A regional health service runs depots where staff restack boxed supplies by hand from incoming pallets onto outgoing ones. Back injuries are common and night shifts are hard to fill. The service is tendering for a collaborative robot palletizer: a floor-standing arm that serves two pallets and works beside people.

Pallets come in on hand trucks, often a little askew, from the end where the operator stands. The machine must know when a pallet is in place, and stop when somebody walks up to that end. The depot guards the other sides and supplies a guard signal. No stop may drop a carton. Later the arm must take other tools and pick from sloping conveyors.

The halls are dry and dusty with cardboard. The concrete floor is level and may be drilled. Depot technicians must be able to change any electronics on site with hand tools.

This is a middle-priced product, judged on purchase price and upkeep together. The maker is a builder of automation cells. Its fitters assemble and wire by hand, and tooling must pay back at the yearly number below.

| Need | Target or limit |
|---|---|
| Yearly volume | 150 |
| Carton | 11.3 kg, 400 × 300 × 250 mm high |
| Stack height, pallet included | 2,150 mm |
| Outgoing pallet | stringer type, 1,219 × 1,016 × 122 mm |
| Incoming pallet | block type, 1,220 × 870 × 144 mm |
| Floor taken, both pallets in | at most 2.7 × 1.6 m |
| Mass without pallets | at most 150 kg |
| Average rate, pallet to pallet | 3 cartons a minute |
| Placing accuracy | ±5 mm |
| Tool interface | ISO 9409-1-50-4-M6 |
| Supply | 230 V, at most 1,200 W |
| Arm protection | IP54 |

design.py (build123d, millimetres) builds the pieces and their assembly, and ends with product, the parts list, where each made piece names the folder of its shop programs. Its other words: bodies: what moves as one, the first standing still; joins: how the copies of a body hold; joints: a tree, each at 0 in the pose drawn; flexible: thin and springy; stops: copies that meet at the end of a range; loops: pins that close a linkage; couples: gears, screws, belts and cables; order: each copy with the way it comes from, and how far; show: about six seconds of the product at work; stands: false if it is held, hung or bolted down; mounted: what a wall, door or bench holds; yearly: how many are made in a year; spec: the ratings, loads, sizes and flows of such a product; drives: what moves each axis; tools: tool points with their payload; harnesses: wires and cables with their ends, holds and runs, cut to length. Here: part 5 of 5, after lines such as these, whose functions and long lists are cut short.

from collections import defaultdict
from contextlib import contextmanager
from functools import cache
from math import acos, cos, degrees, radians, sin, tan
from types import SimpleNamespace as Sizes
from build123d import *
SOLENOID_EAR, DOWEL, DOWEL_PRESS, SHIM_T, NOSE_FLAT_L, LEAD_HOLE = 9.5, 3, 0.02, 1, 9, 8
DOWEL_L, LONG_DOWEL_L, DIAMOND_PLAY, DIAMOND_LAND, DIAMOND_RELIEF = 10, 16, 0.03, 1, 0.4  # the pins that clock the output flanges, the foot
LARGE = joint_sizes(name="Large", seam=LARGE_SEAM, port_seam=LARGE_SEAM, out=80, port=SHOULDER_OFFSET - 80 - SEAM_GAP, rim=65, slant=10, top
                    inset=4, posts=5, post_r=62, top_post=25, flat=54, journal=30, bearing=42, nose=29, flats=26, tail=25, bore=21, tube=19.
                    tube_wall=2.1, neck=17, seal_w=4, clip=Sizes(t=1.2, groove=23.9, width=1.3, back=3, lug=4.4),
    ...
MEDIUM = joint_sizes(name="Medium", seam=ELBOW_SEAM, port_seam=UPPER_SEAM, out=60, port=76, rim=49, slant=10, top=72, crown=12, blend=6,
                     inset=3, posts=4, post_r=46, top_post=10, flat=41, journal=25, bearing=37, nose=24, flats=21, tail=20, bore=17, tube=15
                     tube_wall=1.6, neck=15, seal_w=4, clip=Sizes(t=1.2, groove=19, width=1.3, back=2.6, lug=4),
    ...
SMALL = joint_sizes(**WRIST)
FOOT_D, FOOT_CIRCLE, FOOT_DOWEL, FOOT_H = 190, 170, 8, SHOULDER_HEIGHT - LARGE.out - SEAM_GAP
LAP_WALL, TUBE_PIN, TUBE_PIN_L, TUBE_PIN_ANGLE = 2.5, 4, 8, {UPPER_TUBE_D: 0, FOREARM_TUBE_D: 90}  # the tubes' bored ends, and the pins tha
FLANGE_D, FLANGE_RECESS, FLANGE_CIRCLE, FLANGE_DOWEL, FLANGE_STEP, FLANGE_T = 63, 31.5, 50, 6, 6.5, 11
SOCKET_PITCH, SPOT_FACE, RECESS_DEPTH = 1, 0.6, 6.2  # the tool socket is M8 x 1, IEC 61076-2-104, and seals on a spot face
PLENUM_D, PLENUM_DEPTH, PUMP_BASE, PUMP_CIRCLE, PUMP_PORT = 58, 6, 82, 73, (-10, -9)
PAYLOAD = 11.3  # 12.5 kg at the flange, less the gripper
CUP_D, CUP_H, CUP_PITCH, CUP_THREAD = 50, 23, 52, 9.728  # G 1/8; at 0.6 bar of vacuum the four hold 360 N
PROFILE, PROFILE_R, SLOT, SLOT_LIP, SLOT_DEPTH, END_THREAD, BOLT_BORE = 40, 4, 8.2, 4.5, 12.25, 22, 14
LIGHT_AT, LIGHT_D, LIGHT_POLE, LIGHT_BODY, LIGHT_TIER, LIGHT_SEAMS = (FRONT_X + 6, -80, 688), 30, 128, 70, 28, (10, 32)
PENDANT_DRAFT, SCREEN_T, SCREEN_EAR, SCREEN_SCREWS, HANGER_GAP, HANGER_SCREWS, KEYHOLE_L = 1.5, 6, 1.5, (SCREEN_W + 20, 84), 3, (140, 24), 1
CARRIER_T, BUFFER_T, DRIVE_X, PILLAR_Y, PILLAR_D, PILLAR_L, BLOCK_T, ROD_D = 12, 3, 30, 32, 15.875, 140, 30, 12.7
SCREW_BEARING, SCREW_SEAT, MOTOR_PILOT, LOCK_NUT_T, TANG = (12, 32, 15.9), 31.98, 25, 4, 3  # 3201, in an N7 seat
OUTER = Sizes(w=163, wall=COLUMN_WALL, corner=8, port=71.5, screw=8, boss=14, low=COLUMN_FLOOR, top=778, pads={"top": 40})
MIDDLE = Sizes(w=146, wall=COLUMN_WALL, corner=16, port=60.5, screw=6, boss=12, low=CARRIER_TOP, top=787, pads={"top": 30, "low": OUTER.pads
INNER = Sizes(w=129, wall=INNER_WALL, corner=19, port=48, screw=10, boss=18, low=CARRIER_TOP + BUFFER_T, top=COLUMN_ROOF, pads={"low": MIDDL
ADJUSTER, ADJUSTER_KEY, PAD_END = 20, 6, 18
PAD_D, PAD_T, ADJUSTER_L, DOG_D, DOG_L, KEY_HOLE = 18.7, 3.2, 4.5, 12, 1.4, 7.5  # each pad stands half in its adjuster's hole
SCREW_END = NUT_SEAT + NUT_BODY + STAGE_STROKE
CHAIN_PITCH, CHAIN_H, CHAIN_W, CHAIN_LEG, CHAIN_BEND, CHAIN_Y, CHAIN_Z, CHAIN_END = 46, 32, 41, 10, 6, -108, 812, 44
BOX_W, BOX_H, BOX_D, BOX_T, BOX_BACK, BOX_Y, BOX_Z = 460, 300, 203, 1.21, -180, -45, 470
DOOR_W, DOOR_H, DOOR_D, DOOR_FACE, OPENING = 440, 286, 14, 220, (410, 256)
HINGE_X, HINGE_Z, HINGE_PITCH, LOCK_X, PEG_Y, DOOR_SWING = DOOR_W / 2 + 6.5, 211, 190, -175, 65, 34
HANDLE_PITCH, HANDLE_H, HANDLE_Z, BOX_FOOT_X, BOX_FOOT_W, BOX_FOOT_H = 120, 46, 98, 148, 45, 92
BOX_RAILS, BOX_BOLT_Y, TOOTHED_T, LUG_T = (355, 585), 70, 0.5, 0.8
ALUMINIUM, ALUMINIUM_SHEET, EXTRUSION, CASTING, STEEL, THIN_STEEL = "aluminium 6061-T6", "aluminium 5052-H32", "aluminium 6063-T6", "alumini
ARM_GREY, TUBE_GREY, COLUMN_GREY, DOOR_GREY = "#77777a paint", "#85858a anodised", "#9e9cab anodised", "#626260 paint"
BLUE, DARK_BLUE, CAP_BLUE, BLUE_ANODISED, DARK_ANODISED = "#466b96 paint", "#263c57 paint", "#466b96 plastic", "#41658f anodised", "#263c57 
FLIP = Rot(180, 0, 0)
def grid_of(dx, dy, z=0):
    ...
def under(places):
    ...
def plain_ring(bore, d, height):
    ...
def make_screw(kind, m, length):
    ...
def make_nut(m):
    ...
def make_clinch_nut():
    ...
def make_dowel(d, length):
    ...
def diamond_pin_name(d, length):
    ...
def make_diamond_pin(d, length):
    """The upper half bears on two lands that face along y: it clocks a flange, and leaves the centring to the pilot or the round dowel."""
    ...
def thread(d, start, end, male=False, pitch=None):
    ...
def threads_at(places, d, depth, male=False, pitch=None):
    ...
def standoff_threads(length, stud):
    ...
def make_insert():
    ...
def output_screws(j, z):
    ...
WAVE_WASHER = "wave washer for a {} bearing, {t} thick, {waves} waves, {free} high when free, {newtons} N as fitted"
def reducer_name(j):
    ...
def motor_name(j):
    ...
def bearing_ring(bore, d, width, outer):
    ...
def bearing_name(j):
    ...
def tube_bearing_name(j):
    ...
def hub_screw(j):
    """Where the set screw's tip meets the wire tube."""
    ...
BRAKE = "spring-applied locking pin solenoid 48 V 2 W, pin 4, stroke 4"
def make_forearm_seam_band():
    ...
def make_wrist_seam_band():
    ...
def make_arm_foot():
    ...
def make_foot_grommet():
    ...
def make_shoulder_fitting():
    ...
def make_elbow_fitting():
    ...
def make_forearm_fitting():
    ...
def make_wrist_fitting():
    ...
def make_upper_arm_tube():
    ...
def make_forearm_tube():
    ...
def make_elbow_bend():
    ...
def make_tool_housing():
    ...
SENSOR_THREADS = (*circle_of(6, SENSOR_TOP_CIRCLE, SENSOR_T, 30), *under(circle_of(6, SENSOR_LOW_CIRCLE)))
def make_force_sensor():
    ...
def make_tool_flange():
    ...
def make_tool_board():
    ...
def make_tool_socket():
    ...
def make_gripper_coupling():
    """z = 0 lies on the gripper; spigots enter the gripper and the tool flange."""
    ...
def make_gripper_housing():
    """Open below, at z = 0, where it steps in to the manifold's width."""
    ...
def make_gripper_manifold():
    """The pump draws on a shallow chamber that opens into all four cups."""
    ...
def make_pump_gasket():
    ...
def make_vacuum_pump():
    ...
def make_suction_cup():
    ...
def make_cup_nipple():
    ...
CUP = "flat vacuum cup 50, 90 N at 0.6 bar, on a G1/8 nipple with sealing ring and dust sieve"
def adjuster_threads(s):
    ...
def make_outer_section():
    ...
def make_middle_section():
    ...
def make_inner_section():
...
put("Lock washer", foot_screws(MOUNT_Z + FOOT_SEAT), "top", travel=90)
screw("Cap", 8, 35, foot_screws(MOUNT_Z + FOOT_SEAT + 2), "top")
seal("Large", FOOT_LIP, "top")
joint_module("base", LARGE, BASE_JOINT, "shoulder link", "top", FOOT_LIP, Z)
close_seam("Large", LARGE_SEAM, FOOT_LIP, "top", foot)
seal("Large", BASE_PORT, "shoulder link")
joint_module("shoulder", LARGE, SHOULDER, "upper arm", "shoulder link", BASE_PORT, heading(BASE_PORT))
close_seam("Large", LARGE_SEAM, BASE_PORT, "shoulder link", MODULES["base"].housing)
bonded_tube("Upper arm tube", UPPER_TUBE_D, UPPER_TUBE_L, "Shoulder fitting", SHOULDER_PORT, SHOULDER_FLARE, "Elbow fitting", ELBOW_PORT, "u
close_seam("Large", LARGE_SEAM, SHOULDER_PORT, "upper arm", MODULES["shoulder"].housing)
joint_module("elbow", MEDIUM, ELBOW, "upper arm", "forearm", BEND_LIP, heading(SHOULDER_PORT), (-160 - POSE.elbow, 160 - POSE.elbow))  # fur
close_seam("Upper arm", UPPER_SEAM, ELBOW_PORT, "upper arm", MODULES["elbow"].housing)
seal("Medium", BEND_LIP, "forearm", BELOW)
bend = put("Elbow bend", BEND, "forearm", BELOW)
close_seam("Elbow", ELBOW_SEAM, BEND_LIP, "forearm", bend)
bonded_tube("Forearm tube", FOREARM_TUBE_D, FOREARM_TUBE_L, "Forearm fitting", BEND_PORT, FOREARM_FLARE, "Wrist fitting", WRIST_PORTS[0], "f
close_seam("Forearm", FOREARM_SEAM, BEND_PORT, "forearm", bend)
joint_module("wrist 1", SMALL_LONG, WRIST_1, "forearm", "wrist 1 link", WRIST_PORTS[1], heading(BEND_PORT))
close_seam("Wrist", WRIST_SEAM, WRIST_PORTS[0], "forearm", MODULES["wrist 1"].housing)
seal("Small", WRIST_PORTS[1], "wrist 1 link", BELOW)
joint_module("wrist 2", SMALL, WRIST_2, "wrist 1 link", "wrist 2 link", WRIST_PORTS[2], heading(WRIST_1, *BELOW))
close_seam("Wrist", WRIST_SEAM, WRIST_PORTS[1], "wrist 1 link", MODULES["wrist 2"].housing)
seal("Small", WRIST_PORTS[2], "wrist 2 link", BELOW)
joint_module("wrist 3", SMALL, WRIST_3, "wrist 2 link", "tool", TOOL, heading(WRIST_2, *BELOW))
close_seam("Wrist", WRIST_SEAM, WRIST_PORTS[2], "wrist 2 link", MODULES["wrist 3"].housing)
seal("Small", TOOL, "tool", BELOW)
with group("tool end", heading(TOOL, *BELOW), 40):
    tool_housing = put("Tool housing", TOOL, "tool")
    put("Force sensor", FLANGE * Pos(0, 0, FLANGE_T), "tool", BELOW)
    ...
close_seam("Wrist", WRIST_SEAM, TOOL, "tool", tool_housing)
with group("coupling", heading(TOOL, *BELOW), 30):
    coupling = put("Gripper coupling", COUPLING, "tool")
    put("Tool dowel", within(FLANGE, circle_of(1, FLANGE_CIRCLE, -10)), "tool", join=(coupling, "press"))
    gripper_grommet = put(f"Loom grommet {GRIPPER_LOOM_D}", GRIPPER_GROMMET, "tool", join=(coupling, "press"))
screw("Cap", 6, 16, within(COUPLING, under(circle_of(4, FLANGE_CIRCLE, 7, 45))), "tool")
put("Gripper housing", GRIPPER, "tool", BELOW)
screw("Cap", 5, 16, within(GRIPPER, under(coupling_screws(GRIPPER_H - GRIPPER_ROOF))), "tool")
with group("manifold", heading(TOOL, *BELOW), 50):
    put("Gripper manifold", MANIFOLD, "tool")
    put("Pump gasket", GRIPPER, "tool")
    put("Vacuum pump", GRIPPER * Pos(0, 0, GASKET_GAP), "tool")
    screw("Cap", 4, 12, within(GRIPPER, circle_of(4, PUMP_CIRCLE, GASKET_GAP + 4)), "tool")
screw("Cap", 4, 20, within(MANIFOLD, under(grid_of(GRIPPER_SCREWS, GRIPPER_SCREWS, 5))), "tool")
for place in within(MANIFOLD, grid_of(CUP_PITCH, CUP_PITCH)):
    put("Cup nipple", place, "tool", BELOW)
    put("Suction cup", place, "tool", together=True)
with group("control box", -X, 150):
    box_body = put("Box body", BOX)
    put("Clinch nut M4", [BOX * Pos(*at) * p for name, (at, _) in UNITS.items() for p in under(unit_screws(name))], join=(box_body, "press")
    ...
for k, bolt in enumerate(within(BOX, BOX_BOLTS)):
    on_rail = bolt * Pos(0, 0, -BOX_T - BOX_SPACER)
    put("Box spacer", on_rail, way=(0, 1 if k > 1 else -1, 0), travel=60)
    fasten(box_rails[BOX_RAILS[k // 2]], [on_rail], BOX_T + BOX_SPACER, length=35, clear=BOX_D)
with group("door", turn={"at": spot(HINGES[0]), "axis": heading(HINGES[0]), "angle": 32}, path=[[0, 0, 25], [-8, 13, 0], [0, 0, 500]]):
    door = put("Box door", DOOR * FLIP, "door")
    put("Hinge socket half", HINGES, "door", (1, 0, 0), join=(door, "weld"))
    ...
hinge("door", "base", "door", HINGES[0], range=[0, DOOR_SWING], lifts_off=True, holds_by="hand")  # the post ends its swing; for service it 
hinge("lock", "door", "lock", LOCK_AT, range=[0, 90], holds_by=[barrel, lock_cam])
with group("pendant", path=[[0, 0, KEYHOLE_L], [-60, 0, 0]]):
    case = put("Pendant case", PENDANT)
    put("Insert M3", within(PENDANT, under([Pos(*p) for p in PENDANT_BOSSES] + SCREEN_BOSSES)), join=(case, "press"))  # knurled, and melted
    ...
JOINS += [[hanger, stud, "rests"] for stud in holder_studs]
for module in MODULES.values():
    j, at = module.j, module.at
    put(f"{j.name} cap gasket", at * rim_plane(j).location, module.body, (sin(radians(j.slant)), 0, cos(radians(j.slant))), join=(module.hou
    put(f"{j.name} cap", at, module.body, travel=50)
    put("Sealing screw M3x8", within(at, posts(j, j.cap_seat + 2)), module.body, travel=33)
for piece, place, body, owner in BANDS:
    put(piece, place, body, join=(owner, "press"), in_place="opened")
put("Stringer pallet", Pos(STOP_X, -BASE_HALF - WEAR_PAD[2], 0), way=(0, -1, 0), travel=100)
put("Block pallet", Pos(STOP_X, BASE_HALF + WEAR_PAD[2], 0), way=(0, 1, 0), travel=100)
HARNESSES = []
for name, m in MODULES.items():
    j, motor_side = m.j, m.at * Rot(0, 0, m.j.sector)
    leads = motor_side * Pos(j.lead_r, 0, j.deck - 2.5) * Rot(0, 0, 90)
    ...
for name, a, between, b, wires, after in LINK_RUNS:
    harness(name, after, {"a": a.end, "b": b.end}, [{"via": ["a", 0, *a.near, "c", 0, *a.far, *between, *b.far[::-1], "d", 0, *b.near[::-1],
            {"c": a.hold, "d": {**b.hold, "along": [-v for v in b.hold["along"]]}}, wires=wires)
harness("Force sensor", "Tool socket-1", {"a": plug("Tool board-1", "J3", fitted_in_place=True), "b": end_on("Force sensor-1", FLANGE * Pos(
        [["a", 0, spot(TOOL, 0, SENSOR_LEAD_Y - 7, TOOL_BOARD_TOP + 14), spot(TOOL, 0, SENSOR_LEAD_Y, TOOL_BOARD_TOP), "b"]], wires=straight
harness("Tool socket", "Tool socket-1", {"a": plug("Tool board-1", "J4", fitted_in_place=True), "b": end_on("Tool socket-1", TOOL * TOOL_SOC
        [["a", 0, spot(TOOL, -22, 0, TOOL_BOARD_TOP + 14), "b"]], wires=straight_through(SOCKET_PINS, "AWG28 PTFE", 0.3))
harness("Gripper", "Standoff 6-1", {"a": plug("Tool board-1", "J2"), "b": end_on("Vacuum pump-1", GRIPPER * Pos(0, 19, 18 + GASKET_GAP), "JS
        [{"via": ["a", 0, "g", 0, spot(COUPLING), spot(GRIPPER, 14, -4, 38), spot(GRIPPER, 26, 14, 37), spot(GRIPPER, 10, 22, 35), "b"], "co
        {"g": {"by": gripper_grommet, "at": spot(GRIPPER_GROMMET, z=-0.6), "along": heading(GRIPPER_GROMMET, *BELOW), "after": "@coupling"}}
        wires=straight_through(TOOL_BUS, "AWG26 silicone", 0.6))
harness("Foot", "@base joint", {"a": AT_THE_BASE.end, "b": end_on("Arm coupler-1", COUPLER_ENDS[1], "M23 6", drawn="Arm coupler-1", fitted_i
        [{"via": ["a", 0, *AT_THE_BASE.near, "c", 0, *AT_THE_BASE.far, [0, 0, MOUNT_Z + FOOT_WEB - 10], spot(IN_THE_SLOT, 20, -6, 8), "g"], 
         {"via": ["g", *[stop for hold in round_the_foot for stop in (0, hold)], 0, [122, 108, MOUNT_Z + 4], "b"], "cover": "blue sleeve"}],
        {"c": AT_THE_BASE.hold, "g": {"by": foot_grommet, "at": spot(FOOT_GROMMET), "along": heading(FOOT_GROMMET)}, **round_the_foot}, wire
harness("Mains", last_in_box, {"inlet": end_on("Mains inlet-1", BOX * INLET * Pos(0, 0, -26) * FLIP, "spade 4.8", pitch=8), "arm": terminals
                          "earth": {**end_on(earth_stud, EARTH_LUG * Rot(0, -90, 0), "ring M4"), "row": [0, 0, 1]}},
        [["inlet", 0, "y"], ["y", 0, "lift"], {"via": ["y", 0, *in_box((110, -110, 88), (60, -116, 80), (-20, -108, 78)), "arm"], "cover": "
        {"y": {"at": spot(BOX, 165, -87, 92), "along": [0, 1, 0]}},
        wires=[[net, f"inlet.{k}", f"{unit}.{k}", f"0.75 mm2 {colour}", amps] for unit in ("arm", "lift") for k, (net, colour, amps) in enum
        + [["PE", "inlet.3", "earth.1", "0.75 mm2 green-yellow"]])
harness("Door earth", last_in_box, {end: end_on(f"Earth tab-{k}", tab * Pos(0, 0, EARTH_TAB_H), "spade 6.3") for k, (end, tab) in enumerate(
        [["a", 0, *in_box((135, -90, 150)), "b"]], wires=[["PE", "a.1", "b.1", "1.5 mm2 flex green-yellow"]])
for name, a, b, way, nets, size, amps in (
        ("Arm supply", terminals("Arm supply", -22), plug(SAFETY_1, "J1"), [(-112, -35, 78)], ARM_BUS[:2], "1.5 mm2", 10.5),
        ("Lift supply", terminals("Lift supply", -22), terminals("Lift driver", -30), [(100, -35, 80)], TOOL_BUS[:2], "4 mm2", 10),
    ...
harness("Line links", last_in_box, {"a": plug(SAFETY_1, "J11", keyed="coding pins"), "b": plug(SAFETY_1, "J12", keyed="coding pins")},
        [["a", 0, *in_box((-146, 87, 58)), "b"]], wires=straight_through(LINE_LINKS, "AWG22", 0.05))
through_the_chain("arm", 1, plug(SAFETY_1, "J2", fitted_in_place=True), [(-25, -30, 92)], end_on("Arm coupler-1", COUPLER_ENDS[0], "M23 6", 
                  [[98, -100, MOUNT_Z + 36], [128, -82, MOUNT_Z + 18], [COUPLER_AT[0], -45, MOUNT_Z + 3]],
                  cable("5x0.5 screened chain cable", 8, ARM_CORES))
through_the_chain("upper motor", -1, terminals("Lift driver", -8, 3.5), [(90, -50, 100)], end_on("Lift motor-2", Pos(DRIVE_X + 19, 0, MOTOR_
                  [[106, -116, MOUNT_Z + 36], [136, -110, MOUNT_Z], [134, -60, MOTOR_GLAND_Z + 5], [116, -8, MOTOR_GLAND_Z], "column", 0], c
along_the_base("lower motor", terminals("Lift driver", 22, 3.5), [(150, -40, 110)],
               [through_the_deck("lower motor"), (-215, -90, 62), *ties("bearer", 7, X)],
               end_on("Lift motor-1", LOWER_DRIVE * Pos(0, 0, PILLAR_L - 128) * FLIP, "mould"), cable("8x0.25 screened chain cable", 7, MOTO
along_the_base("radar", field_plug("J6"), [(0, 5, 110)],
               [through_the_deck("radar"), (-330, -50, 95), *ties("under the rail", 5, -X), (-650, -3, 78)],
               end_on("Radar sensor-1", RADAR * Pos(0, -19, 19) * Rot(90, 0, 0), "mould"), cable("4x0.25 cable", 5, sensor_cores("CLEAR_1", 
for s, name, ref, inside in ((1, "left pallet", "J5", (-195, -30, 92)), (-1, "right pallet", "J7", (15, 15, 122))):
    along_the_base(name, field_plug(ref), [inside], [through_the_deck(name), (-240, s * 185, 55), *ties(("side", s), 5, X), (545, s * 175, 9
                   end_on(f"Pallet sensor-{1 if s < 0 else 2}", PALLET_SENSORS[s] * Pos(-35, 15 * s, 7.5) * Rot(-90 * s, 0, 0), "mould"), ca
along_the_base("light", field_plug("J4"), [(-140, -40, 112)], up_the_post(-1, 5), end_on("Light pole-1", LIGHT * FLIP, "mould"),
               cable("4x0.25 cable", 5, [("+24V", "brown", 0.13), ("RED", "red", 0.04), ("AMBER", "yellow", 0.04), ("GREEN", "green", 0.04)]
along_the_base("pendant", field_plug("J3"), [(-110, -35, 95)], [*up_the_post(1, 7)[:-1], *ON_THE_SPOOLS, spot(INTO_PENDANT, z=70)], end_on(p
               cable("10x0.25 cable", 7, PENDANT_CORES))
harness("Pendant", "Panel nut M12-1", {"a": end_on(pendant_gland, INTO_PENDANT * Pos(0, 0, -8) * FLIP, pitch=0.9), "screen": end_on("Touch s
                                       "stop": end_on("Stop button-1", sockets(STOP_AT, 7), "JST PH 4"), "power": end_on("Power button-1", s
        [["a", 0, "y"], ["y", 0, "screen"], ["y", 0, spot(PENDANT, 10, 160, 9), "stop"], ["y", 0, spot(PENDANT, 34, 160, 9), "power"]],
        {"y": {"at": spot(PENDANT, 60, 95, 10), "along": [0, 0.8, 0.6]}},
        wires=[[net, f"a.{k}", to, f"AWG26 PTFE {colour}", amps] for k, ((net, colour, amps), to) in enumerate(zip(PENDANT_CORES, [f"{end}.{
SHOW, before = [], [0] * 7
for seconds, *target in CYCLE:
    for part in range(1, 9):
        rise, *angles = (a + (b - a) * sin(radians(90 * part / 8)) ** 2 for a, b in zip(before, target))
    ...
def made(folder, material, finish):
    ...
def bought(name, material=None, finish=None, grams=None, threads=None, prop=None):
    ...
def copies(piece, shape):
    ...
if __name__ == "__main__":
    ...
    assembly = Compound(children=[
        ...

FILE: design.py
        *copies("Forearm seam band", make_forearm_seam_band()),  # Forearm seam band
        *copies("Wrist seam band", make_wrist_seam_band()),  # Wrist seam band
        *copies("Arm foot", make_arm_foot()),  # Arm foot
        *copies("Foot grommet", make_foot_grommet()),  # Foot grommet
        *copies("Shoulder fitting", make_shoulder_fitting()),  # Shoulder fitting
        *copies("Elbow fitting", make_elbow_fitting()),  # Elbow fitting
        *copies("Forearm fitting", make_forearm_fitting()),  # Forearm fitting
        *copies("Wrist fitting", make_wrist_fitting()),  # Wrist fitting
        *copies("Upper arm tube", make_upper_arm_tube()),  # Upper arm tube
        *copies("Forearm tube", make_forearm_tube()),  # Forearm tube
        *copies("Elbow bend", make_elbow_bend()),  # Elbow bend
        *copies("Tool housing", make_tool_housing()),  # Tool housing
        *copies("Force sensor", make_force_sensor()),  # Force sensor
        *copies("Tool flange", make_tool_flange()),  # Tool flange
        *copies("Tool board", make_tool_board()),  # Tool board
        *copies("Tool socket", make_tool_socket()),  # Tool socket
        *copies("Gripper coupling", make_gripper_coupling()),  # Gripper coupling
        *copies("Gripper housing", make_gripper_housing()),  # Gripper housing
        *copies("Gripper manifold", make_gripper_manifold()),  # Gripper manifold
        *copies("Pump gasket", make_pump_gasket()),  # Pump gasket
        *copies("Vacuum pump", make_vacuum_pump()),  # Vacuum pump
        *copies("Suction cup", make_suction_cup()),  # Suction cup
        *copies("Cup nipple", make_cup_nipple()),  # Cup nipple
        *copies("Outer section", make_outer_section()),  # Outer section
        *copies("Middle section", make_middle_section()),  # Middle section
        *copies("Inner section", make_inner_section()),  # Inner section
        *copies("Slide pad", make_slide_pad()),  # Slide pad
        *copies("Pad adjuster", make_pad_adjuster()),  # Pad adjuster
        *copies("Outer collar", make_outer_collar()),  # Outer collar
        *copies("Middle collar", make_middle_collar()),  # Middle collar
        *copies("Column bottom plate", make_column_bottom_plate()),  # Column bottom plate
        *copies("Column top plate", make_column_top_plate()),  # Column top plate
        *copies("Arm adapter", make_arm_adapter()),  # Arm adapter
        *copies("Carrier plate", make_carrier_plate()),  # Carrier plate
        *copies("Lower nut plate", make_lower_nut_plate()),  # Lower nut plate
        *copies("Upper nut plate", make_upper_nut_plate()),  # Upper nut plate
        *copies("Drive pillar", make_drive_pillar()),  # Drive pillar
        *copies("Push rod", make_push_rod()),  # Push rod
        *copies("Tie rod", make_tie_rod()),  # Tie rod
        *copies("Bearing block", make_bearing_block()),  # Bearing block
        *copies("Lift motor", make_lift_motor()),  # Lift motor
        *copies("Lift motor shaft", make_lift_motor_shaft()),  # Lift motor shaft
        *copies("Ball screw", make_ball_screw()),  # Ball screw
        *copies("Ball nut", make_ball_nut()),  # Ball nut
        *copies("Shaft lock nut", make_shaft_lock_nut()),  # Shaft lock nut
        *copies("Screw bearing inner ring", bearing_ring(*SCREW_BEARING, False)),  # Screw bearing inner ring
        *copies("Screw bearing outer ring", bearing_ring(*SCREW_BEARING, True)),  # Screw bearing outer ring
        *copies("Stop washer", plain_ring(8.4, 28, 3)),  # Stop washer
        *copies("Rubber buffer", make_rubber_buffer()),  # Rubber buffer
        *copies("Chain link", chain_piece(18, CHAIN_PITCH - 18, 0, CHAIN_PITCH)),  # Chain link
        *copies("Chain fixed end", chain_end(-1)),  # Chain fixed end
        *copies("Chain moving end", chain_end(1)),  # Chain moving end
        *copies("Chain anchor", make_chain_anchor()),  # Chain anchor
        *copies("Chain arm", make_chain_arm()),  # Chain arm
        *copies("Arm coupler", make_arm_coupler()),  # Arm coupler
        *copies("Side rail", make_side_rail()),  # Side rail
        *copies("Lower rail", make_lower_rail()),  # Lower rail
        *copies("Crossmember", make_crossmember()),  # Crossmember
        *copies("Centre rail", make_centre_rail()),  # Centre rail
        *copies("Column bearer", make_column_bearer()),  # Column bearer
        *copies("Front leg", make_front_leg()),  # Front leg
        *copies("Rear post", make_rear_post()),  # Rear post
        *copies("Stop stub", make_stop_stub()),  # Stop stub
        *copies("Stop rail", make_stop_rail()),  # Stop rail
        *copies("Frame post", make_frame_post()),  # Frame post

        *copies("Frame side rail", make_frame_side_rail()),  # Frame side rail
        *copies("Frame cross rail", make_frame_cross_rail()),  # Frame cross rail
        *copies("Pendant post", make_pendant_post()),  # Pendant post
        *copies("End cap", end_cap(1)),  # End cap
        *copies("Post end cap", end_cap(2)),  # Post end cap
        *copies("Corner cube", make_corner_cube()),  # Corner cube
        *copies("Gusset", make_gusset()),  # Gusset
        *copies("Slot nut M6", slot_nut(6)),  # Slot nut M6
        *copies("Slot nut M8", slot_nut(8)),  # Slot nut M8
        *copies("Tie block", make_tie_block()),  # Tie block
        *copies("Lock washer", plain_ring(8.2, 12.7, 2)),  # Lock washer
        *copies("Front foot plate", make_front_foot_plate()),  # Front foot plate
        *copies("Rear foot plate", make_rear_foot_plate()),  # Rear foot plate
        *copies("Column saddle", make_column_saddle()),  # Column saddle
        *copies("Front foot sleeve", make_front_foot_sleeve()),  # Front foot sleeve
        *copies("Rear foot sleeve", make_rear_foot_sleeve()),  # Rear foot sleeve
        *copies("Front deck", make_front_deck()),  # Front deck
        *copies("Rear deck", make_rear_deck()),  # Rear deck
        *copies("Wear pad", make_wear_pad()),  # Wear pad
        *copies("Post plate", make_post_plate()),  # Post plate
        *copies("Radar sensor", make_radar_sensor()),  # Radar sensor
        *copies("Pallet sensor", make_pallet_sensor()),  # Pallet sensor
        *copies("Pendant holder", make_pendant_holder()),  # Pendant holder
        *copies("Hanger stud", make_hanger_stud()),  # Hanger stud
        *copies("Light bracket", make_light_bracket()),  # Light bracket
        *copies("Light pole", make_light_pole()),  # Light pole
        *copies("Light tiers", light_drum(LIGHT_TIER, 3)),  # Light tiers
        *copies("Light top", light_drum(6)),  # Light top
        *copies("Pendant case", make_pendant_case()),  # Pendant case
        *copies("Pendant cover", make_pendant_cover()),  # Pendant cover
        *copies("Pendant gasket", make_pendant_gasket()),  # Pendant gasket
        *copies("Pendant hanger", make_pendant_hanger()),  # Pendant hanger
        *copies("Hanger spacer", plain_ring(4.3, 10, HANGER_GAP)),  # Hanger spacer
        *copies("Cable spool", make_cable_spool()),  # Cable spool
        *copies("Touch screen", make_touch_screen()),  # Touch screen
        *copies("Insert M3", make_insert()),  # Insert M3
        *copies("Stop button", panel_button(16, 29, 17, 20, 20)),  # Stop button
        *copies("Stop button collar", plain_ring(16.2, 38, 1)),  # Stop button collar
        *copies("Power button", panel_button(12, 11, 4, 15, 18)),  # Power button
        *copies("Panel nut M16", panel_nut(16)),  # Panel nut M16
        *copies("Panel nut M12", panel_nut(12)),  # Panel nut M12
        *copies("Gland 8", cable_gland(8)),  # Gland 8
        *copies("Gland 7", cable_gland(7)),  # Gland 7
        *copies("Gland 5", cable_gland(5)),  # Gland 5
        *copies("Blind plug M16", make_blind_plug()),  # Blind plug M16
        *copies("Box body", make_box_body()),  # Box body
        *copies("Box front frame", make_box_front_frame()),  # Box front frame
        *copies("Door gasket", make_door_gasket()),  # Door gasket
        *copies("Box rim", make_box_rim()),  # Box rim
        *copies("Earth tab", make_earth_tab()),  # Earth tab
        *copies("Box door", make_box_door()),  # Box door
        *copies("Hinge pin half", hinge_half(HINGE_Z - BOX_D - BOX_T, True)),  # Hinge pin half
        *copies("Hinge socket half", hinge_half(HINGE_X - DOOR_W / 2, False)),  # Hinge socket half
        *copies("Lock barrel", make_lock_barrel()),  # Lock barrel
        *copies("Lock cam", make_lock_cam()),  # Lock cam
        *copies("Lock tongue", make_lock_tongue()),  # Lock tongue
        *copies("Box handle", make_box_handle()),  # Box handle
        *copies("Box foot", make_box_foot()),  # Box foot
        *copies("Vent grille", make_vent_grille()),  # Vent grille
        *copies("Box fan", make_box_fan()),  # Box fan
        *copies("Blanking plate", make_blanking_plate()),  # Blanking plate
        *copies("Mains inlet", make_mains_inlet()),  # Mains inlet
        *copies("Arm supply", boxed_unit("Arm supply")),  # Arm supply
        *copies("Lift supply", boxed_unit("Lift supply")),  # Lift supply
        *copies("Computer", boxed_unit("Computer")),  # Computer
        *copies("Lift driver", boxed_unit("Lift driver")),  # Lift driver
        *copies("Safety board", make_safety_board()),  # Safety board
        *copies("Board spacer", make_board_spacer()),  # Board spacer
        *copies("Box spacer", make_box_spacer()),  # Box spacer
        *copies("Stringer pallet", make_stringer_pallet()),  # Stringer pallet
        *copies("Block pallet", make_block_pallet()),  # Block pallet
        *copies("Foot dowel", make_dowel(FOOT_DOWEL, LONG_DOWEL_L)),  # Foot dowel
        *copies("Foot diamond pin", make_diamond_pin(FOOT_DOWEL, LONG_DOWEL_L)),  # Foot diamond pin
        *copies("Tool dowel", make_diamond_pin(FLANGE_DOWEL, LONG_DOWEL_L)),  # Tool dowel
        *copies("Joint dowel", make_diamond_pin(DOWEL, DOWEL_L)),  # Joint dowel
        *copies("Tube dowel", make_dowel(TUBE_PIN, TUBE_PIN_L)),  # Tube dowel
        *copies("Toothed lock washer", plain_ring(4.3, 8, TOOTHED_T)),  # Toothed lock washer
        *copies("Nut M4", make_nut(4)),  # Nut M4
        *copies("Clinch nut M4", make_clinch_nut()),  # Clinch nut M4
        *copies("Sunk screw M3x8", make_screw("ISO10642", 3, 8)),  # Sunk screw M3x8
        *copies("Sunk screw M4x10", make_screw("ISO10642", 4, 10)),  # Sunk screw M4x10
        *copies("Sunk screw M4x12", make_screw("ISO10642", 4, 12)),  # Sunk screw M4x12
        *copies("Sunk screw M4x16", make_screw("ISO10642", 4, 16)),  # Sunk screw M4x16
        *copies("Sunk screw M4x40", make_screw("ISO10642", 4, 40)),  # Sunk screw M4x40
        *copies("Sunk screw M5x12", make_screw("ISO10642", 5, 12)),  # Sunk screw M5x12
        *copies("Sunk screw M6x16", make_screw("ISO10642", 6, 16)),  # Sunk screw M6x16
        *copies("Sunk screw M6x25", make_screw("ISO10642", 6, 25)),  # Sunk screw M6x25
        *copies("Sunk screw M8x30", make_screw("ISO10642", 8, 30)),  # Sunk screw M8x30
        *copies("Sunk screw M8x40", make_screw("ISO10642", 8, 40)),  # Sunk screw M8x40
        *copies("Sunk screw M10x25", make_screw("ISO10642", 10, 25)),  # Sunk screw M10x25
        *copies("Sunk screw M10x45", make_screw("ISO10642", 10, 45)),  # Sunk screw M10x45
        *copies("Cap screw M3x8", make_screw("ISO4762", 3, 8)),  # Cap screw M3x8
        *copies("Cap screw M3x12", make_screw("ISO4762", 3, 12)),  # Cap screw M3x12
        *copies("Cap screw M4x12", make_screw("ISO4762", 4, 12)),  # Cap screw M4x12
        *copies("Cap screw M4x16", make_screw("ISO4762", 4, 16)),  # Cap screw M4x16
        *copies("Cap screw M4x20", make_screw("ISO4762", 4, 20)),  # Cap screw M4x20
        *copies("Cap screw M5x16", make_screw("ISO4762", 5, 16)),  # Cap screw M5x16
        *copies("Cap screw M5x20", make_screw("ISO4762", 5, 20)),  # Cap screw M5x20
        *copies("Cap screw M6x16", make_screw("ISO4762", 6, 16)),  # Cap screw M6x16
        *copies("Cap screw M6x20", make_screw("ISO4762", 6, 20)),  # Cap screw M6x20
        *copies("Cap screw M6x25", make_screw("ISO4762", 6, 25)),  # Cap screw M6x25
        *copies("Cap screw M6x55", make_screw("ISO4762", 6, 55)),  # Cap screw M6x55
        *copies("Cap screw M8x25", make_screw("ISO4762", 8, 25)),  # Cap screw M8x25
        *copies("Cap screw M8x35", make_screw("ISO4762", 8, 35)),  # Cap screw M8x35
        *copies("Cap screw M8x40", make_screw("ISO4762", 8, 40)),  # Cap screw M8x40
        *copies("Cap screw M8x45", make_screw("ISO4762", 8, 45)),  # Cap screw M8x45
        *copies("Button screw M3x6", make_screw("ISO7380", 3, 6)),  # Button screw M3x6
        *copies("Button screw M3x8", make_screw("ISO7380", 3, 8)),  # Button screw M3x8
        *copies("Button screw M4x6", make_screw("ISO7380", 4, 6)),  # Button screw M4x6
        *copies("Button screw M4x8", make_screw("ISO7380", 4, 8)),  # Button screw M4x8
        *copies("Button screw M4x10", make_screw("ISO7380", 4, 10)),  # Button screw M4x10
        *copies("Button screw M4x12", make_screw("ISO7380", 4, 12)),  # Button screw M4x12
        *copies("Button screw M5x8", make_screw("ISO7380", 5, 8)),  # Button screw M5x8
        *copies("Button screw M5x12", make_screw("ISO7380", 5, 12)),  # Button screw M5x12
        *copies("Button screw M6x12", make_screw("ISO7380", 6, 12)),  # Button screw M6x12
        *copies("Button screw M6x16", make_screw("ISO7380", 6, 16)),  # Button screw M6x16
        *copies("Button screw M6x25", make_screw("ISO7380", 6, 25)),  # Button screw M6x25
        *copies("Button screw M8x16", make_screw("ISO7380", 8, 16)),  # Button screw M8x16
        *copies("Button screw M8x20", make_screw("ISO7380", 8, 20)),  # Button screw M8x20
        *copies("Button screw M8x35", make_screw("ISO7380", 8, 35)),  # Button screw M8x35
        *copies("Button screw M8x50", make_screw("ISO7380", 8, 50)),  # Button screw M8x50
    ])

product = {
    "name": "Cobot palletizer with lift column",
    "yearly": 150,
    "pieces": {
        "Standoff 6": bought("hexagon standoff M3 x 6, stud 4", "brass", "nickel", 1.2, standoff_threads(6, 4)),
        "Standoff 10": bought("hexagon standoff M3 x 10, stud 6", "brass", "nickel", 2.1, standoff_threads(10, 6)),
        "Standoff 15": bought("hexagon standoff M3 x 15, stud 8", "brass", "nickel", 3.3, standoff_threads(15, 8)),
        "Standoff 25": bought("hexagon standoff M3 x 25, stud 6", "brass", "nickel", 5.4, standoff_threads(25, 6)),
        "Large housing": made("large_housing", CASTING, ARM_GREY),
        "Medium housing": made("medium_housing", CASTING, ARM_GREY),
        "Small housing": made("small_housing", CASTING, ARM_GREY),
        "Long wrist housing": made("long_wrist_housing", CASTING, ARM_GREY),
        "Large cap": made("large_cap", "ABS", CAP_BLUE),
        "Medium cap": made("medium_cap", "ABS", CAP_BLUE),
        "Small cap": made("small_cap", "ABS", CAP_BLUE),
        "Large cap gasket": made("large_cap_gasket", "foam", "black rubber"),
        "Medium cap gasket": made("medium_cap_gasket", "foam", "black rubber"),
        "Small cap gasket": made("small_cap_gasket", "foam", "black rubber"),
        "Large output flange": made("large_output_flange", ALUMINIUM, "aluminium"),
        "Medium output flange": made("medium_output_flange", ALUMINIUM, "aluminium"),
        "Small output flange": made("small_output_flange", ALUMINIUM, "aluminium"),
        "Large wire tube": made("large_wire_tube", ALUMINIUM, "aluminium"),
        "Medium wire tube": made("medium_wire_tube", ALUMINIUM, "aluminium"),
        "Small wire tube": made("small_wire_tube", ALUMINIUM, "aluminium"),
        "Large rotor shaft": made("large_rotor_shaft", "steel C45", "blackened steel"),
        "Medium rotor shaft": made("medium_rotor_shaft", "steel C45", "blackened steel"),
        "Small rotor shaft": made("small_rotor_shaft", "steel C45", "blackened steel"),
        "Large end shield": made("large_end_shield", ALUMINIUM, "aluminium"),
        "Medium end shield": made("medium_end_shield", ALUMINIUM, "aluminium"),
        "Small end shield": made("small_end_shield", ALUMINIUM, "aluminium"),
        "Lead grommet": bought("push-in sleeve grommet for a hole of 8, 8 long", "silicone", "black rubber", 0.2),
        "Large brake star": made("large_brake_star", "steel C45", "blackened steel"),
        "Medium brake star": made("medium_brake_star", "steel C45", "blackened steel"),
        "Small brake star": made("small_brake_star", "steel C45", "blackened steel"),
        "Large guard plate": made("large_guard_plate", ALUMINIUM_SHEET, "aluminium"),
        "Medium guard plate": made("medium_guard_plate", ALUMINIUM_SHEET, "aluminium"),
        "Small guard plate": made("small_guard_plate", ALUMINIUM_SHEET, "aluminium"),
        "Large drive board": made("large_drive_board", "FR4", "green"),
        "Medium drive board": made("medium_drive_board", "FR4", "green"),
        "Small drive board": made("small_drive_board", "FR4", "green"),
        "Large circular spline": bought(reducer_name(LARGE), "alloy steel", "grey steel", LARGE.gear.grams[0]),
        "Medium circular spline": bought(reducer_name(MEDIUM), "alloy steel", "grey steel", MEDIUM.gear.grams[0]),
        "Small circular spline": bought(reducer_name(SMALL), "alloy steel", "grey steel", SMALL.gear.grams[0]),
        "Large flexspline": bought(reducer_name(LARGE), "alloy steel", "bright steel", LARGE.gear.grams[1], threads_at(under(output_screws(LARGE, 0)), LARGE.gear.output_screw, 2.5 * LARGE.gear.output_screw)),
        "Medium flexspline": bought(reducer_name(MEDIUM), "alloy steel", "bright steel", MEDIUM.gear.grams[1], threads_at(under(output_screws(MEDIUM, 0)), MEDIUM.gear.output_screw, 2.5 * MEDIUM.gear.output_screw)),
        "Small flexspline": bought(reducer_name(SMALL), "alloy steel", "bright steel", SMALL.gear.grams[1], threads_at(under(output_screws(SMALL, 0)), SMALL.gear.output_screw, 2.5 * SMALL.gear.output_screw)),
        "Large wave generator": bought(reducer_name(LARGE), "bearing steel", "bright steel", LARGE.gear.grams[2]),
        "Medium wave generator": bought(reducer_name(MEDIUM), "bearing steel", "bright steel", MEDIUM.gear.grams[2]),
        "Small wave generator": bought(reducer_name(SMALL), "bearing steel", "bright steel", SMALL.gear.grams[2]),
        "Large stator": bought(motor_name(LARGE), "laminated silicon steel", "steel", LARGE.motor.grams[0]),
        "Medium stator": bought(motor_name(MEDIUM), "laminated silicon steel", "steel", MEDIUM.motor.grams[0]),
        "Small stator": bought(motor_name(SMALL), "laminated silicon steel", "steel", SMALL.motor.grams[0]),
        "Large end winding": bought(motor_name(LARGE), "copper, potted", "copper", LARGE.motor.grams[1] / 2),
        "Medium end winding": bought(motor_name(MEDIUM), "copper, potted", "copper", MEDIUM.motor.grams[1] / 2),
        "Small end winding": bought(motor_name(SMALL), "copper, potted", "copper", SMALL.motor.grams[1] / 2),
        "Large rotor": bought(motor_name(LARGE), "steel ring with neodymium magnets", "nickel", LARGE.motor.grams[2]),
        "Medium rotor": bought(motor_name(MEDIUM), "steel ring with neodymium magnets", "nickel", MEDIUM.motor.grams[2]),
        "Small rotor": bought(motor_name(SMALL), "steel ring with neodymium magnets", "nickel", SMALL.motor.grams[2]),
        "Large bearing inner ring": bought(bearing_name(LARGE), "bearing steel", "bright steel", 0.3 * LARGE.journal),
        "Medium bearing inner ring": bought(bearing_name(MEDIUM), "bearing steel", "bright steel", 0.3 * MEDIUM.journal),
        "Small bearing inner ring": bought(bearing_name(SMALL), "bearing steel", "bright steel", 0.3 * SMALL.journal),
        "Large bearing outer ring": bought(bearing_name(LARGE), "bearing steel", "bright steel", 0.6 * LARGE.journal),
        "Medium bearing outer ring": bought(bearing_name(MEDIUM), "bearing steel", "bright steel", 0.6 * MEDIUM.journal),
        "Small bearing outer ring": bought(bearing_name(SMALL), "bearing steel", "bright steel", 0.6 * SMALL.journal),
        "Large preload wave washer": bought(WAVE_WASHER.format(LARGE.bearing, **vars(LARGE.wave)), "spring steel", "blackened steel", 1),
        "Medium preload wave washer": bought(WAVE_WASHER.format(MEDIUM.bearing, **vars(MEDIUM.wave)), "spring steel", "blackened steel", 1),
        "Small preload wave washer": bought(WAVE_WASHER.format(SMALL.bearing, **vars(SMALL.wave)), "spring steel", "blackened steel", 1),
        "Large motor encoder ring": bought(f"incremental encoder magnet ring {LARGE.ring}, bore {LARGE.tail}", "steel", "black", 0.4 * LARGE.ring),
        "Medium motor encoder ring": bought(f"incremental encoder magnet ring {MEDIUM.ring}, bore {MEDIUM.tail}", "steel", "black", 0.4 * MEDIUM.ring),
        "Small motor encoder ring": bought(f"incremental encoder magnet ring {SMALL.ring}, bore {SMALL.tail}", "steel", "black", 0.4 * SMALL.ring),
        "Large brake spring": bought("disc spring, thin series, {d} x {bore} x {t}, {free} high when free".format(**vars(LARGE.spring)), "spring steel", "blackened steel", round(0.0046 * LARGE.spring.t * LARGE.spring.d ** 2, 1)),
        "Medium brake spring": bought("disc spring, thin series, {d} x {bore} x {t}, {free} high when free".format(**vars(MEDIUM.spring)), "spring steel", "blackened steel", round(0.0046 * MEDIUM.spring.t * MEDIUM.spring.d ** 2, 1)),
        "Small brake spring": bought("disc spring, thin series, {d} x {bore} x {t}, {free} high when free".format(**vars(SMALL.spring)), "spring steel", "blackened steel", round(0.0046 * SMALL.spring.t * SMALL.spring.d ** 2, 1)),
        "Large brake shim washer": bought(f"hardened shim washer DIN 988, {LARGE.tail} x {LARGE.spring.shim} x 1", "spring steel", "bright steel", 0.12 * LARGE.tail),
        "Medium brake shim washer": bought(f"hardened shim washer DIN 988, {MEDIUM.tail} x {MEDIUM.spring.shim} x 1", "spring steel", "bright steel", 0.12 * MEDIUM.tail),
        "Small brake shim washer": bought(f"hardened shim washer DIN 988, {SMALL.tail} x {SMALL.spring.shim} x 1", "spring steel", "bright steel", 0.12 * SMALL.tail),
        "Large circlip": {**bought(f"circlip DIN 471, {LARGE.tail} x {LARGE.clip.t}", "spring steel", "blackened steel", 0.07 * LARGE.tail), "flexible": True},
        "Medium circlip": {**bought(f"circlip DIN 471, {MEDIUM.tail} x {MEDIUM.clip.t}", "spring steel", "blackened steel", 0.07 * MEDIUM.tail), "flexible": True},
        "Small circlip": {**bought(f"circlip DIN 471, {SMALL.tail} x {SMALL.clip.t}", "spring steel", "blackened steel", 0.07 * SMALL.tail), "flexible": True},
        "Large shaft seal": bought(f"radial lip seal {LARGE.tail} x {LARGE.gear.hub} x {LARGE.seal_w}", "rubber NBR", "black rubber", 0.12 * LARGE.tail),
        "Medium shaft seal": bought(f"radial lip seal {MEDIUM.tail} x {MEDIUM.gear.hub} x {MEDIUM.seal_w}", "rubber NBR", "black rubber", 0.12 * MEDIUM.tail),
        "Small shaft seal": bought(f"radial lip seal {SMALL.tail} x {SMALL.gear.hub} x {SMALL.seal_w}", "rubber NBR", "black rubber", 0.12 * SMALL.tail),
        "Large tube bearing inner ring": bought(tube_bearing_name(LARGE), "bearing steel", "bright steel", 0.1 * LARGE.neck),
        "Medium tube bearing inner ring": bought(tube_bearing_name(MEDIUM), "bearing steel", "bright steel", 0.1 * MEDIUM.neck),
        "Small tube bearing inner ring": bought(tube_bearing_name(SMALL), "bearing steel", "bright steel", 0.1 * SMALL.neck),
        "Large tube bearing outer ring": bought(tube_bearing_name(LARGE), "bearing steel", "bright steel", 0.15 * LARGE.neck),
        "Medium tube bearing outer ring": bought(tube_bearing_name(MEDIUM), "bearing steel", "bright steel", 0.15 * MEDIUM.neck),
        "Small tube bearing outer ring": bought(tube_bearing_name(SMALL), "bearing steel", "bright steel", 0.15 * SMALL.neck),
        "Loom grommet 6": bought("push-in strain relief grommet for a hole of 9, closed on 6", "silicone", "black rubber", 0.2),
        "Loom grommet 5": bought("push-in strain relief grommet for a hole of 9, closed on 5", "silicone", "black rubber", 0.2),
        "Loom grommet 4": bought("push-in strain relief grommet for a hole of 9, closed on 4", "silicone", "black rubber", 0.2),
        "Loom grommet 3": bought("push-in strain relief grommet for a hole of 9, closed on 3", "silicone", "black rubber", 0.2),
        "Tie mount": bought("screw-on cable tie mount, M3", "PA6", "black plastic", 0.3),
        "Large joint encoder ring": bought(f"absolute encoder magnet ring {LARGE.ring} on a hub, two tracks, 19 bit", "steel", "black", 0.6 * LARGE.ring, threads_at([hub_screw(LARGE) * Pos(0, 0, 5)], 3, 5)),
        "Medium joint encoder ring": bought(f"absolute encoder magnet ring {MEDIUM.ring} on a hub, two tracks, 19 bit", "steel", "black", 0.6 * MEDIUM.ring, threads_at([hub_screw(MEDIUM) * Pos(0, 0, 5)], 3, 5)),
        "Small joint encoder ring": bought(f"absolute encoder magnet ring {SMALL.ring} on a hub, two tracks, 19 bit", "steel", "black", 0.6 * SMALL.ring, threads_at([hub_screw(SMALL) * Pos(0, 0, 5)], 3, 5)),
        "Set screw M3x5": bought("set screw M3 x 5, flat point, with a locking patch", "steel", "blackened steel", 0.2, threads_at([Pos(0, 0, 5)], 3, 5, True)),
        "Sealing screw M3x8": bought("button head screw M3 x 8 with a captive seal under its head", "stainless steel", "steel", 0.6, threads_at([Pos()], 3, 8, True)),
        "Encoder reader": bought("off-axis magnetic encoder read chip, SPI, 3.3 V, DFN 4 x 4", "epoxy and tinned copper", "black plastic", 0.1),
        "Brake solenoid": bought(BRAKE, "steel and copper", "zinc steel", 9),
        "Brake pin": bought(BRAKE, "hardened steel", "bright steel", 2),
        "Large slide ring": made("large_slide_ring", "PTFE", "#55585c plastic"),
        "Medium slide ring": made("medium_slide_ring", "PTFE", "#55585c plastic"),
        "Small slide ring": made("small_slide_ring", "PTFE", "#55585c plastic"),
        "Large seal ring": made("large_seal_ring", "foam", "black rubber"),
        "Medium seal ring": made("medium_seal_ring", "foam", "black rubber"),
        "Small seal ring": made("small_seal_ring", "foam", "black rubber"),
        "Large seam band": made("large_seam_band", "rubber NBR", "black rubber"),
        "Upper arm seam band": made("upper_arm_seam_band", "rubber NBR", "black rubber"),
        "Elbow seam band": made("elbow_seam_band", "rubber NBR", "black rubber"),
        "Forearm seam band": made("forearm_seam_band", "rubber NBR", "black rubber"),
        "Wrist seam band": made("wrist_seam_band", "rubber NBR", "black rubber"),
        "Arm foot": made("arm_foot", ALUMINIUM, BLUE_ANODISED),
        "Foot grommet": bought("square split strain relief grommet 13 x 13, for a cable of 6", "rubber", "black rubber", 2),
        "Shoulder fitting": made("shoulder_fitting", ALUMINIUM, TUBE_GREY),
        "Elbow fitting": made("elbow_fitting", ALUMINIUM, TUBE_GREY),
        "Forearm fitting": made("forearm_fitting", ALUMINIUM, TUBE_GREY),
        "Wrist fitting": made("wrist_fitting", ALUMINIUM, TUBE_GREY),
        "Upper arm tube": made("upper_arm_tube", ALUMINIUM, TUBE_GREY),
        "Forearm tube": made("forearm_tube", ALUMINIUM, TUBE_GREY),
        "Elbow bend": made("elbow_bend", CASTING, ARM_GREY),
        "Tool housing": made("tool_housing", ALUMINIUM, BLUE_ANODISED),
        "Force sensor": bought("six-axis force and torque sensor 56 x 10, bore 10, 24 V, RS-485", "aluminium", "aluminium", 70, threads_at(SENSOR_THREADS, 4, 8)),
        "Tool flange": made("tool_flange", ALUMINIUM, BLUE_ANODISED),
        "Tool board": made("tool_board", "FR4", "green"),
        "Tool socket": bought("M8 x 1 panel socket, 8 pins, with sealing ring and leads", "brass", "nickel", 4, threads_at([Pos()], 8, 6, True, SOCKET_PITCH)),
        "Gripper coupling": made("gripper_coupling", ALUMINIUM, DARK_ANODISED),
        "Gripper housing": made("gripper_housing", ALUMINIUM, BLUE_ANODISED),
        "Gripper manifold": made("gripper_manifold", ALUMINIUM, BLUE_ANODISED),
        "Pump gasket": made("pump_gasket", "rubber NBR", "black rubber"),
        "Vacuum pump": bought("brushless diaphragm vacuum pump 24 V 14 W, 12 l/min, manifold base, with non-return valve, release valve, vacuum switch and RS-485 driver", "aluminium and plastics", "black plastic", 190),
        "Suction cup": bought(CUP, "silicone", "#2b4563 rubber", 12),
        "Cup nipple": bought(CUP, "aluminium", DARK_ANODISED, 4, [thread(CUP_THREAD, (0, 0, 0), (0, 0, 7), True, 0.907)]),
        "Outer section": {**made("outer_section", EXTRUSION, COLUMN_GREY), "threads": adjuster_threads(OUTER)},
        "Middle section": {**made("middle_section", EXTRUSION, COLUMN_GREY), "threads": adjuster_threads(MIDDLE)},
        "Inner section": {**made("inner_section", EXTRUSION, COLUMN_GREY), "threads": adjuster_threads(INNER)},
        "Slide pad": made("slide_pad", "acetal (POM)", "#3b4654 plastic"),
        "Pad adjuster": {**made("pad_adjuster", "free-cutting steel 11SMnPb30", "zinc steel"), "threads": threads_at([Pos()], ADJUSTER, ADJUSTER_L, True)},
        "Outer collar": made("outer_collar", ALUMINIUM_SHEET, "#1c1c1e anodised"),
        "Middle collar": made("middle_collar", ALUMINIUM_SHEET, "#1c1c1e anodised"),
        "Column bottom plate": made("column_bottom_plate", ALUMINIUM, "aluminium"),
        "Column top plate": made("column_top_plate", ALUMINIUM, "aluminium"),
        "Arm adapter": made("arm_adapter", ALUMINIUM, "aluminium"),
        "Carrier plate": made("carrier_plate", ALUMINIUM, "aluminium"),
        "Lower nut plate": made("lower_nut_plate", ALUMINIUM, "aluminium"),
        "Upper nut plate": made("upper_nut_plate", ALUMINIUM, "aluminium"),
        "Drive pillar": made("drive_pillar", "free-cutting steel 11SMnPb30", "zinc steel"),
        "Push rod": made("push_rod", "free-cutting steel 11SMnPb30", "zinc steel"),
        "Tie rod": made("tie_rod", "free-cutting steel 11SMnPb30", "zinc steel"),
        "Bearing block": made("bearing_block", ALUMINIUM, "aluminium"),
        "Lift motor": bought(LIFT_MOTOR, "steel and copper", "zinc steel", 880),
        "Lift motor shaft": bought(LIFT_MOTOR, "steel", "bright steel", 25),
        "Ball screw": bought(BALL_SCREW, "hardened shaft steel", "bright steel", 700, [*threads_at([Pos(0, 0, SCREW_END)], 8, 18), thread(12, (0, 0, PILLAR_L + 3), (0, 0, SCREW_LOCK + 2), True, 1)]),
        "Ball nut": bought(BALL_SCREW, "bearing steel", "bright steel", 190),
        "Shaft lock nut": bought("slotted lock nut M12 x 1, self-locking", "steel", "blackened steel", 7, threads_at([Pos()], 12, LOCK_NUT_T, False, 1)),
        "Screw bearing inner ring": bought(THRUST_BEARING, "bearing steel", "bright steel", 18),
        "Screw bearing outer ring": bought(THRUST_BEARING, "bearing steel", "bright steel", 40),
        "Stop washer": bought("large washer ISO 7094, M8", "steel", "zinc steel", 13),
        "Rubber buffer": bought("FOOT 10x3"),
        "Chain link": bought("energy chain link, pitch 46, inside 25 x 25, bend radius 89", "PA6-GF30", "#2a415e plastic", 27),
        "Chain fixed end": bought("end bracket with pins for an energy chain 25 x 25", "PA6-GF30", "#2a415e plastic", 32, threads_at(chain_inserts(-1), 4, CHAIN_H)),
        "Chain moving end": bought("end bracket with eyes for an energy chain 25 x 25", "PA6-GF30", "#2a415e plastic", 32, threads_at(chain_inserts(1), 4, CHAIN_H)),
        "Chain anchor": made("chain_anchor", "structural steel S355", DARK_BLUE),
        "Chain arm": made("chain_arm", STEEL, BLUE),
        "Arm coupler": bought("M23 plug and coupler, 6 pins, mated, on a mounting foot", "brass", "black", 150),
        "Side rail": made("side_rail", EXTRUSION, DARK_ANODISED),
        "Lower rail": made("lower_rail", EXTRUSION, DARK_ANODISED),
        "Crossmember": made("crossmember", EXTRUSION, DARK_ANODISED),
        "Centre rail": made("centre_rail", EXTRUSION, DARK_ANODISED),
        "Column bearer": made("column_bearer", EXTRUSION, DARK_ANODISED),
        "Front leg": made("front_leg", EXTRUSION, DARK_ANODISED),
        "Rear post": made("rear_post", EXTRUSION, DARK_ANODISED),
        "Stop stub": made("stop_stub", EXTRUSION, DARK_ANODISED),
        "Stop rail": made("stop_rail", EXTRUSION, DARK_ANODISED),
        "Frame post": made("frame_post", EXTRUSION, DARK_ANODISED),
        "Frame side rail": made("frame_side_rail", EXTRUSION, DARK_ANODISED),
        "Frame cross rail": made("frame_cross_rail", EXTRUSION, DARK_ANODISED),
        "Pendant post": made("pendant_post", EXTRUSION, DARK_ANODISED),
        "End cap": bought("profile end cap 40 x 40, slot 8", "PA6-GF30", "black plastic", 5),
        "Post end cap": bought("profile end cap 80 x 40, slot 8", "PA6-GF30", "black plastic", 10),
        "Corner cube": made("corner_cube", ALUMINIUM, BLUE_ANODISED),
        "Gusset": bought("die-cast angle bracket 40 x 40 for profile, slot 8", "aluminium", BLUE, 52),
        "Slot nut M6": bought("sliding block M6 with sprung ball, for an 8 groove", "mild steel", "zinc steel", 13.9, threads_at([Pos(0, 0, 1.2 - SLOT_LIP)], 6, 7.6)),
        "Slot nut M8": bought("sliding block M8 with sprung ball, for an 8 groove", "mild steel", "zinc steel", 12.6, threads_at([Pos(0, 0, 1.2 - SLOT_LIP)], 8, 7.6)),
        "Tie block": bought("snap-in cable tie block for an 8 groove", "PA6", "black plastic", 1),
        "Lock washer": bought("spring washer DIN 7980, M8", "spring steel", "zinc steel", 1.1),
        "Front foot plate": made("front_foot_plate", STEEL, BLUE),
        "Rear foot plate": made("rear_foot_plate", STEEL, BLUE),
        "Column saddle": made("column_saddle", STEEL, DARK_BLUE),
        "Front foot sleeve": made("front_foot_sleeve", STEEL, BLUE),
        "Rear foot sleeve": made("rear_foot_sleeve", STEEL, BLUE),
        "Front deck": made("front_deck", ALUMINIUM_SHEET, BLUE),
        "Rear deck": made("rear_deck", ALUMINIUM_SHEET, BLUE),
        "Wear pad": made("wear_pad", "acetal (POM)", "#d8d5c8 plastic"),
        "Post plate": made("post_plate", STEEL, BLUE),
        "Radar sensor": bought("presence radar sensor 24 V 2 W, two safe outputs", "PA6", "#2c2c2c plastic", 120),
        "Pallet sensor": bought("diffuse photoelectric sensor 24 V 0.7 W, PNP", "PBT", "black plastic", 45),
        "Pendant holder": made("pendant_holder", STEEL, BLUE),
        "Hanger stud": made("hanger_stud", ALUMINIUM, BLUE_ANODISED),
        "Light bracket": made("light_bracket", STEEL, BLUE),
        "Light pole": bought(STACK_LIGHT, "PC", CAP_BLUE, 120),
        "Light tiers": bought(STACK_LIGHT, "PC", "#b9b6a8 plastic", 48),
        "Light top": bought(STACK_LIGHT, "PC", "#30343a plastic", 4),
        "Pendant case": made("pendant_case", "PC-ABS", "#4f7a99 plastic"),
        "Pendant cover": made("pendant_cover", ALUMINIUM_SHEET, BLUE),
        "Pendant gasket": made("pendant_gasket", "rubber NBR", "black rubber"),
        "Pendant hanger": made("pendant_hanger", STEEL, BLUE),
        "Hanger spacer": bought("plain spacer 10 x 3, for M4", "aluminium", "aluminium", 0.5),
        "Cable spool": made("cable_spool", ALUMINIUM, DARK_ANODISED),
        "Touch screen": bought("12.1 inch open-frame touch panel with front seal, mounting ears and RS-485, 24 V 8 W", "glass and steel", "#7a7a7a plastic", 560),
        "Insert M3": bought("INSERT M3x4"),
        "Stop button": bought("emergency stop 16, head 29, twist release, two NC contacts on a 4-pin socket, 24 V 2 A", "PA6", "#7c2a22 plastic", 22, threads_at([Pos()], 16, 9, True, 1.5)),
        "Stop button collar": bought("self-adhesive yellow backing disc 38 for an emergency stop 16", "PC", "#b59a1c plastic", 1),
        "Power button": bought("panel push button 12, one NO contact on a 2-pin socket, 24 V 2 A", "stainless steel", "steel", 9, threads_at([Pos()], 12, 9, True, 1)),
        "Panel nut M16": bought("panel nut M16 x 1.5", "brass", "nickel", 3.5, threads_at([Pos(0, 0, 4)], 16, 4, False, 1.5)),

        "Panel nut M12": bought("panel nut M12 x 1", "brass", "nickel", 2.5, threads_at([Pos(0, 0, 4)], 12, 4, False, 1)),
        "Gland 8": bought("cable gland M16, closed on 8", "PA6", "black plastic", 6, threads_at([Pos()], 16, 8, True, 1.5)),
        "Gland 7": bought("cable gland M16, closed on 7", "PA6", "black plastic", 6, threads_at([Pos()], 16, 8, True, 1.5)),
        "Gland 5": bought("cable gland M16, closed on 5", "PA6", "black plastic", 6, threads_at([Pos()], 16, 8, True, 1.5)),
        "Blind plug M16": bought("blind plug M16 x 1.5, with seal", "PA6", "black plastic", 3, threads_at([Pos()], 16, 8, True, 1.5)),
        "Box body": made("box_body", THIN_STEEL, BLUE),
        "Box front frame": made("box_front_frame", THIN_STEEL, BLUE),
        "Door gasket": made("door_gasket", "foam", "black rubber"),
        "Box rim": made("box_rim", THIN_STEEL, BLUE),
        "Earth tab": bought("stud-welded earth tab 6.3", "mild steel", "copper", 0.7),
        "Box door": made("box_door", THIN_STEEL, DOOR_GREY),
        "Hinge pin half": bought("weld-on hinge 60 x 11", "mild steel", BLUE, 28),
        "Hinge socket half": bought("weld-on hinge 60 x 11", "mild steel", DOOR_GREY, 20),
        "Lock barrel": bought(LOCK, "zinc", "black", 24, threads_at([Pos()], 16, 14, True, 1.5)),
        "Lock cam": bought(LOCK, "zinc", "black", 12, threads_at([Pos(0, 0, BOX_D - DOOR_FACE - 2.5) * FLIP], 4, 10)),
        "Lock tongue": bought("tongue 39 for a quarter-turn lock", "steel", "zinc steel", 15),
        "Box handle": bought("bow handle 120, M6 inserts", "PA6-GF30", CAP_BLUE, 55, threads_at(under(grid_of(HANDLE_PITCH, 0)), 6, 14)),
        "Box foot": made("box_foot", STEEL, BLUE),
        "Vent grille": bought("louvred filter grille 146 for a 120 fan, with mat", "ABS", "#263c57 plastic", 70),
        "Box fan": bought("fan 120 x 25, 24 V 3 W", "PBT", "black plastic", 150),
        "Blanking plate": made("blanking_plate", STEEL, BLUE),
        "Mains inlet": bought("IEC C14 snap-in inlet with two-pole switch and 6.3 A fuse, 250 V", "PA6 V0", "black plastic", 24),
        "Arm supply": bought("enclosed power supply 100-240 V to 48 V 600 W, with braking clamp", "aluminium", "aluminium", 1150),
        "Lift supply": bought("enclosed power supply 100-240 V to 24 V 600 W", "aluminium", "aluminium", 1150),
        "Computer": bought("embedded control computer 24 V 15 W, Ethernet and RS-485", "aluminium", "black", 350),
        "Lift driver": bought("two-channel DC servo driver 24 V 2 x 5 A, absolute encoder inputs, brake outputs, braking clamp, two-channel safe torque off, RS-485", "aluminium", "black", 300),
        "Safety board": made("safety_board", "FR4", "green"),
        "Board spacer": bought("hexagon standoff M3 x 12, tapped through", "brass", "nickel", 2, threads_at([Pos(0, 0, 12)], 3, 12)),
        "Box spacer": made("box_spacer", ALUMINIUM, BLUE_ANODISED),
        "Stringer pallet": bought("GMA stringer pallet 48 x 40 inch", "pine", BLUE, 18000, prop=True),
        "Block pallet": bought("block pallet of Euro pattern, 1220 x 870", "pine", BLUE, 25000, prop=True),
        "Foot dowel": bought("ISO2338 8x16"),
        "Foot diamond pin": bought(diamond_pin_name(FOOT_DOWEL, LONG_DOWEL_L), "tool steel", "bright steel", 5),
        "Tool dowel": bought(diamond_pin_name(FLANGE_DOWEL, LONG_DOWEL_L), "tool steel", "bright steel", 3),
        "Joint dowel": bought(diamond_pin_name(DOWEL, DOWEL_L), "tool steel", "bright steel", 0.5),
        "Tube dowel": bought("ISO2338 4x8"),
        "Toothed lock washer": bought("serrated lock washer DIN 6798 A, M4", "spring steel", "zinc steel", 0.1),
        "Nut M4": bought("ISO4032 M4"),
        "Clinch nut M4": bought("CLINCH M4"),
        **{name: {"bought": f"{standard} M{m}x{length}"} for name, (standard, m, length) in SCREWS.items()},
    },
    "bodies": dict(BODIES),
    "joins": JOINS,
    "joints": JOINTS,
    "couples": COUPLES,
    "stops": STOPS,
    "loops": LOOPS,
    "drives": DRIVES,  # far out with the full payload, shoulder and elbow work between rated and peak torque; the controller spaces such cycles by the motors' heat
    "tools": [{"on": "Gripper manifold-1", "at": spot(MANIFOLD, z=-CUP_H), "payload_kg": PAYLOAD}],
    "harnesses": HARNESSES,
    "order": STEPS[0],
    "show": SHOW,
    "stands": False,
    "mounted": FOOT_PLATES,  # by M12 floor anchors, which are not drawn
    "spec": {
        "grams": 120000,
        "volts": 230,
        "watts": 1200,
        "mates": [["Tool flange-1", "PCD 50"]],
        "loads": [{"on": "Gripper manifold-1", "newtons": round(9.81 * PAYLOAD), "way": [0, 0, -1], "at": spot(MANIFOLD)}],
        "flows": [{"of": "air", "bar": 0.8, "in": spot(MANIFOLD, CUP_PITCH / 2, CUP_PITCH / 2, -20), "out": spot(GRIPPER, *PUMP_PORT, 5), "bore": 3.5}],  # vacuum, from a cup to the pump
    },
}
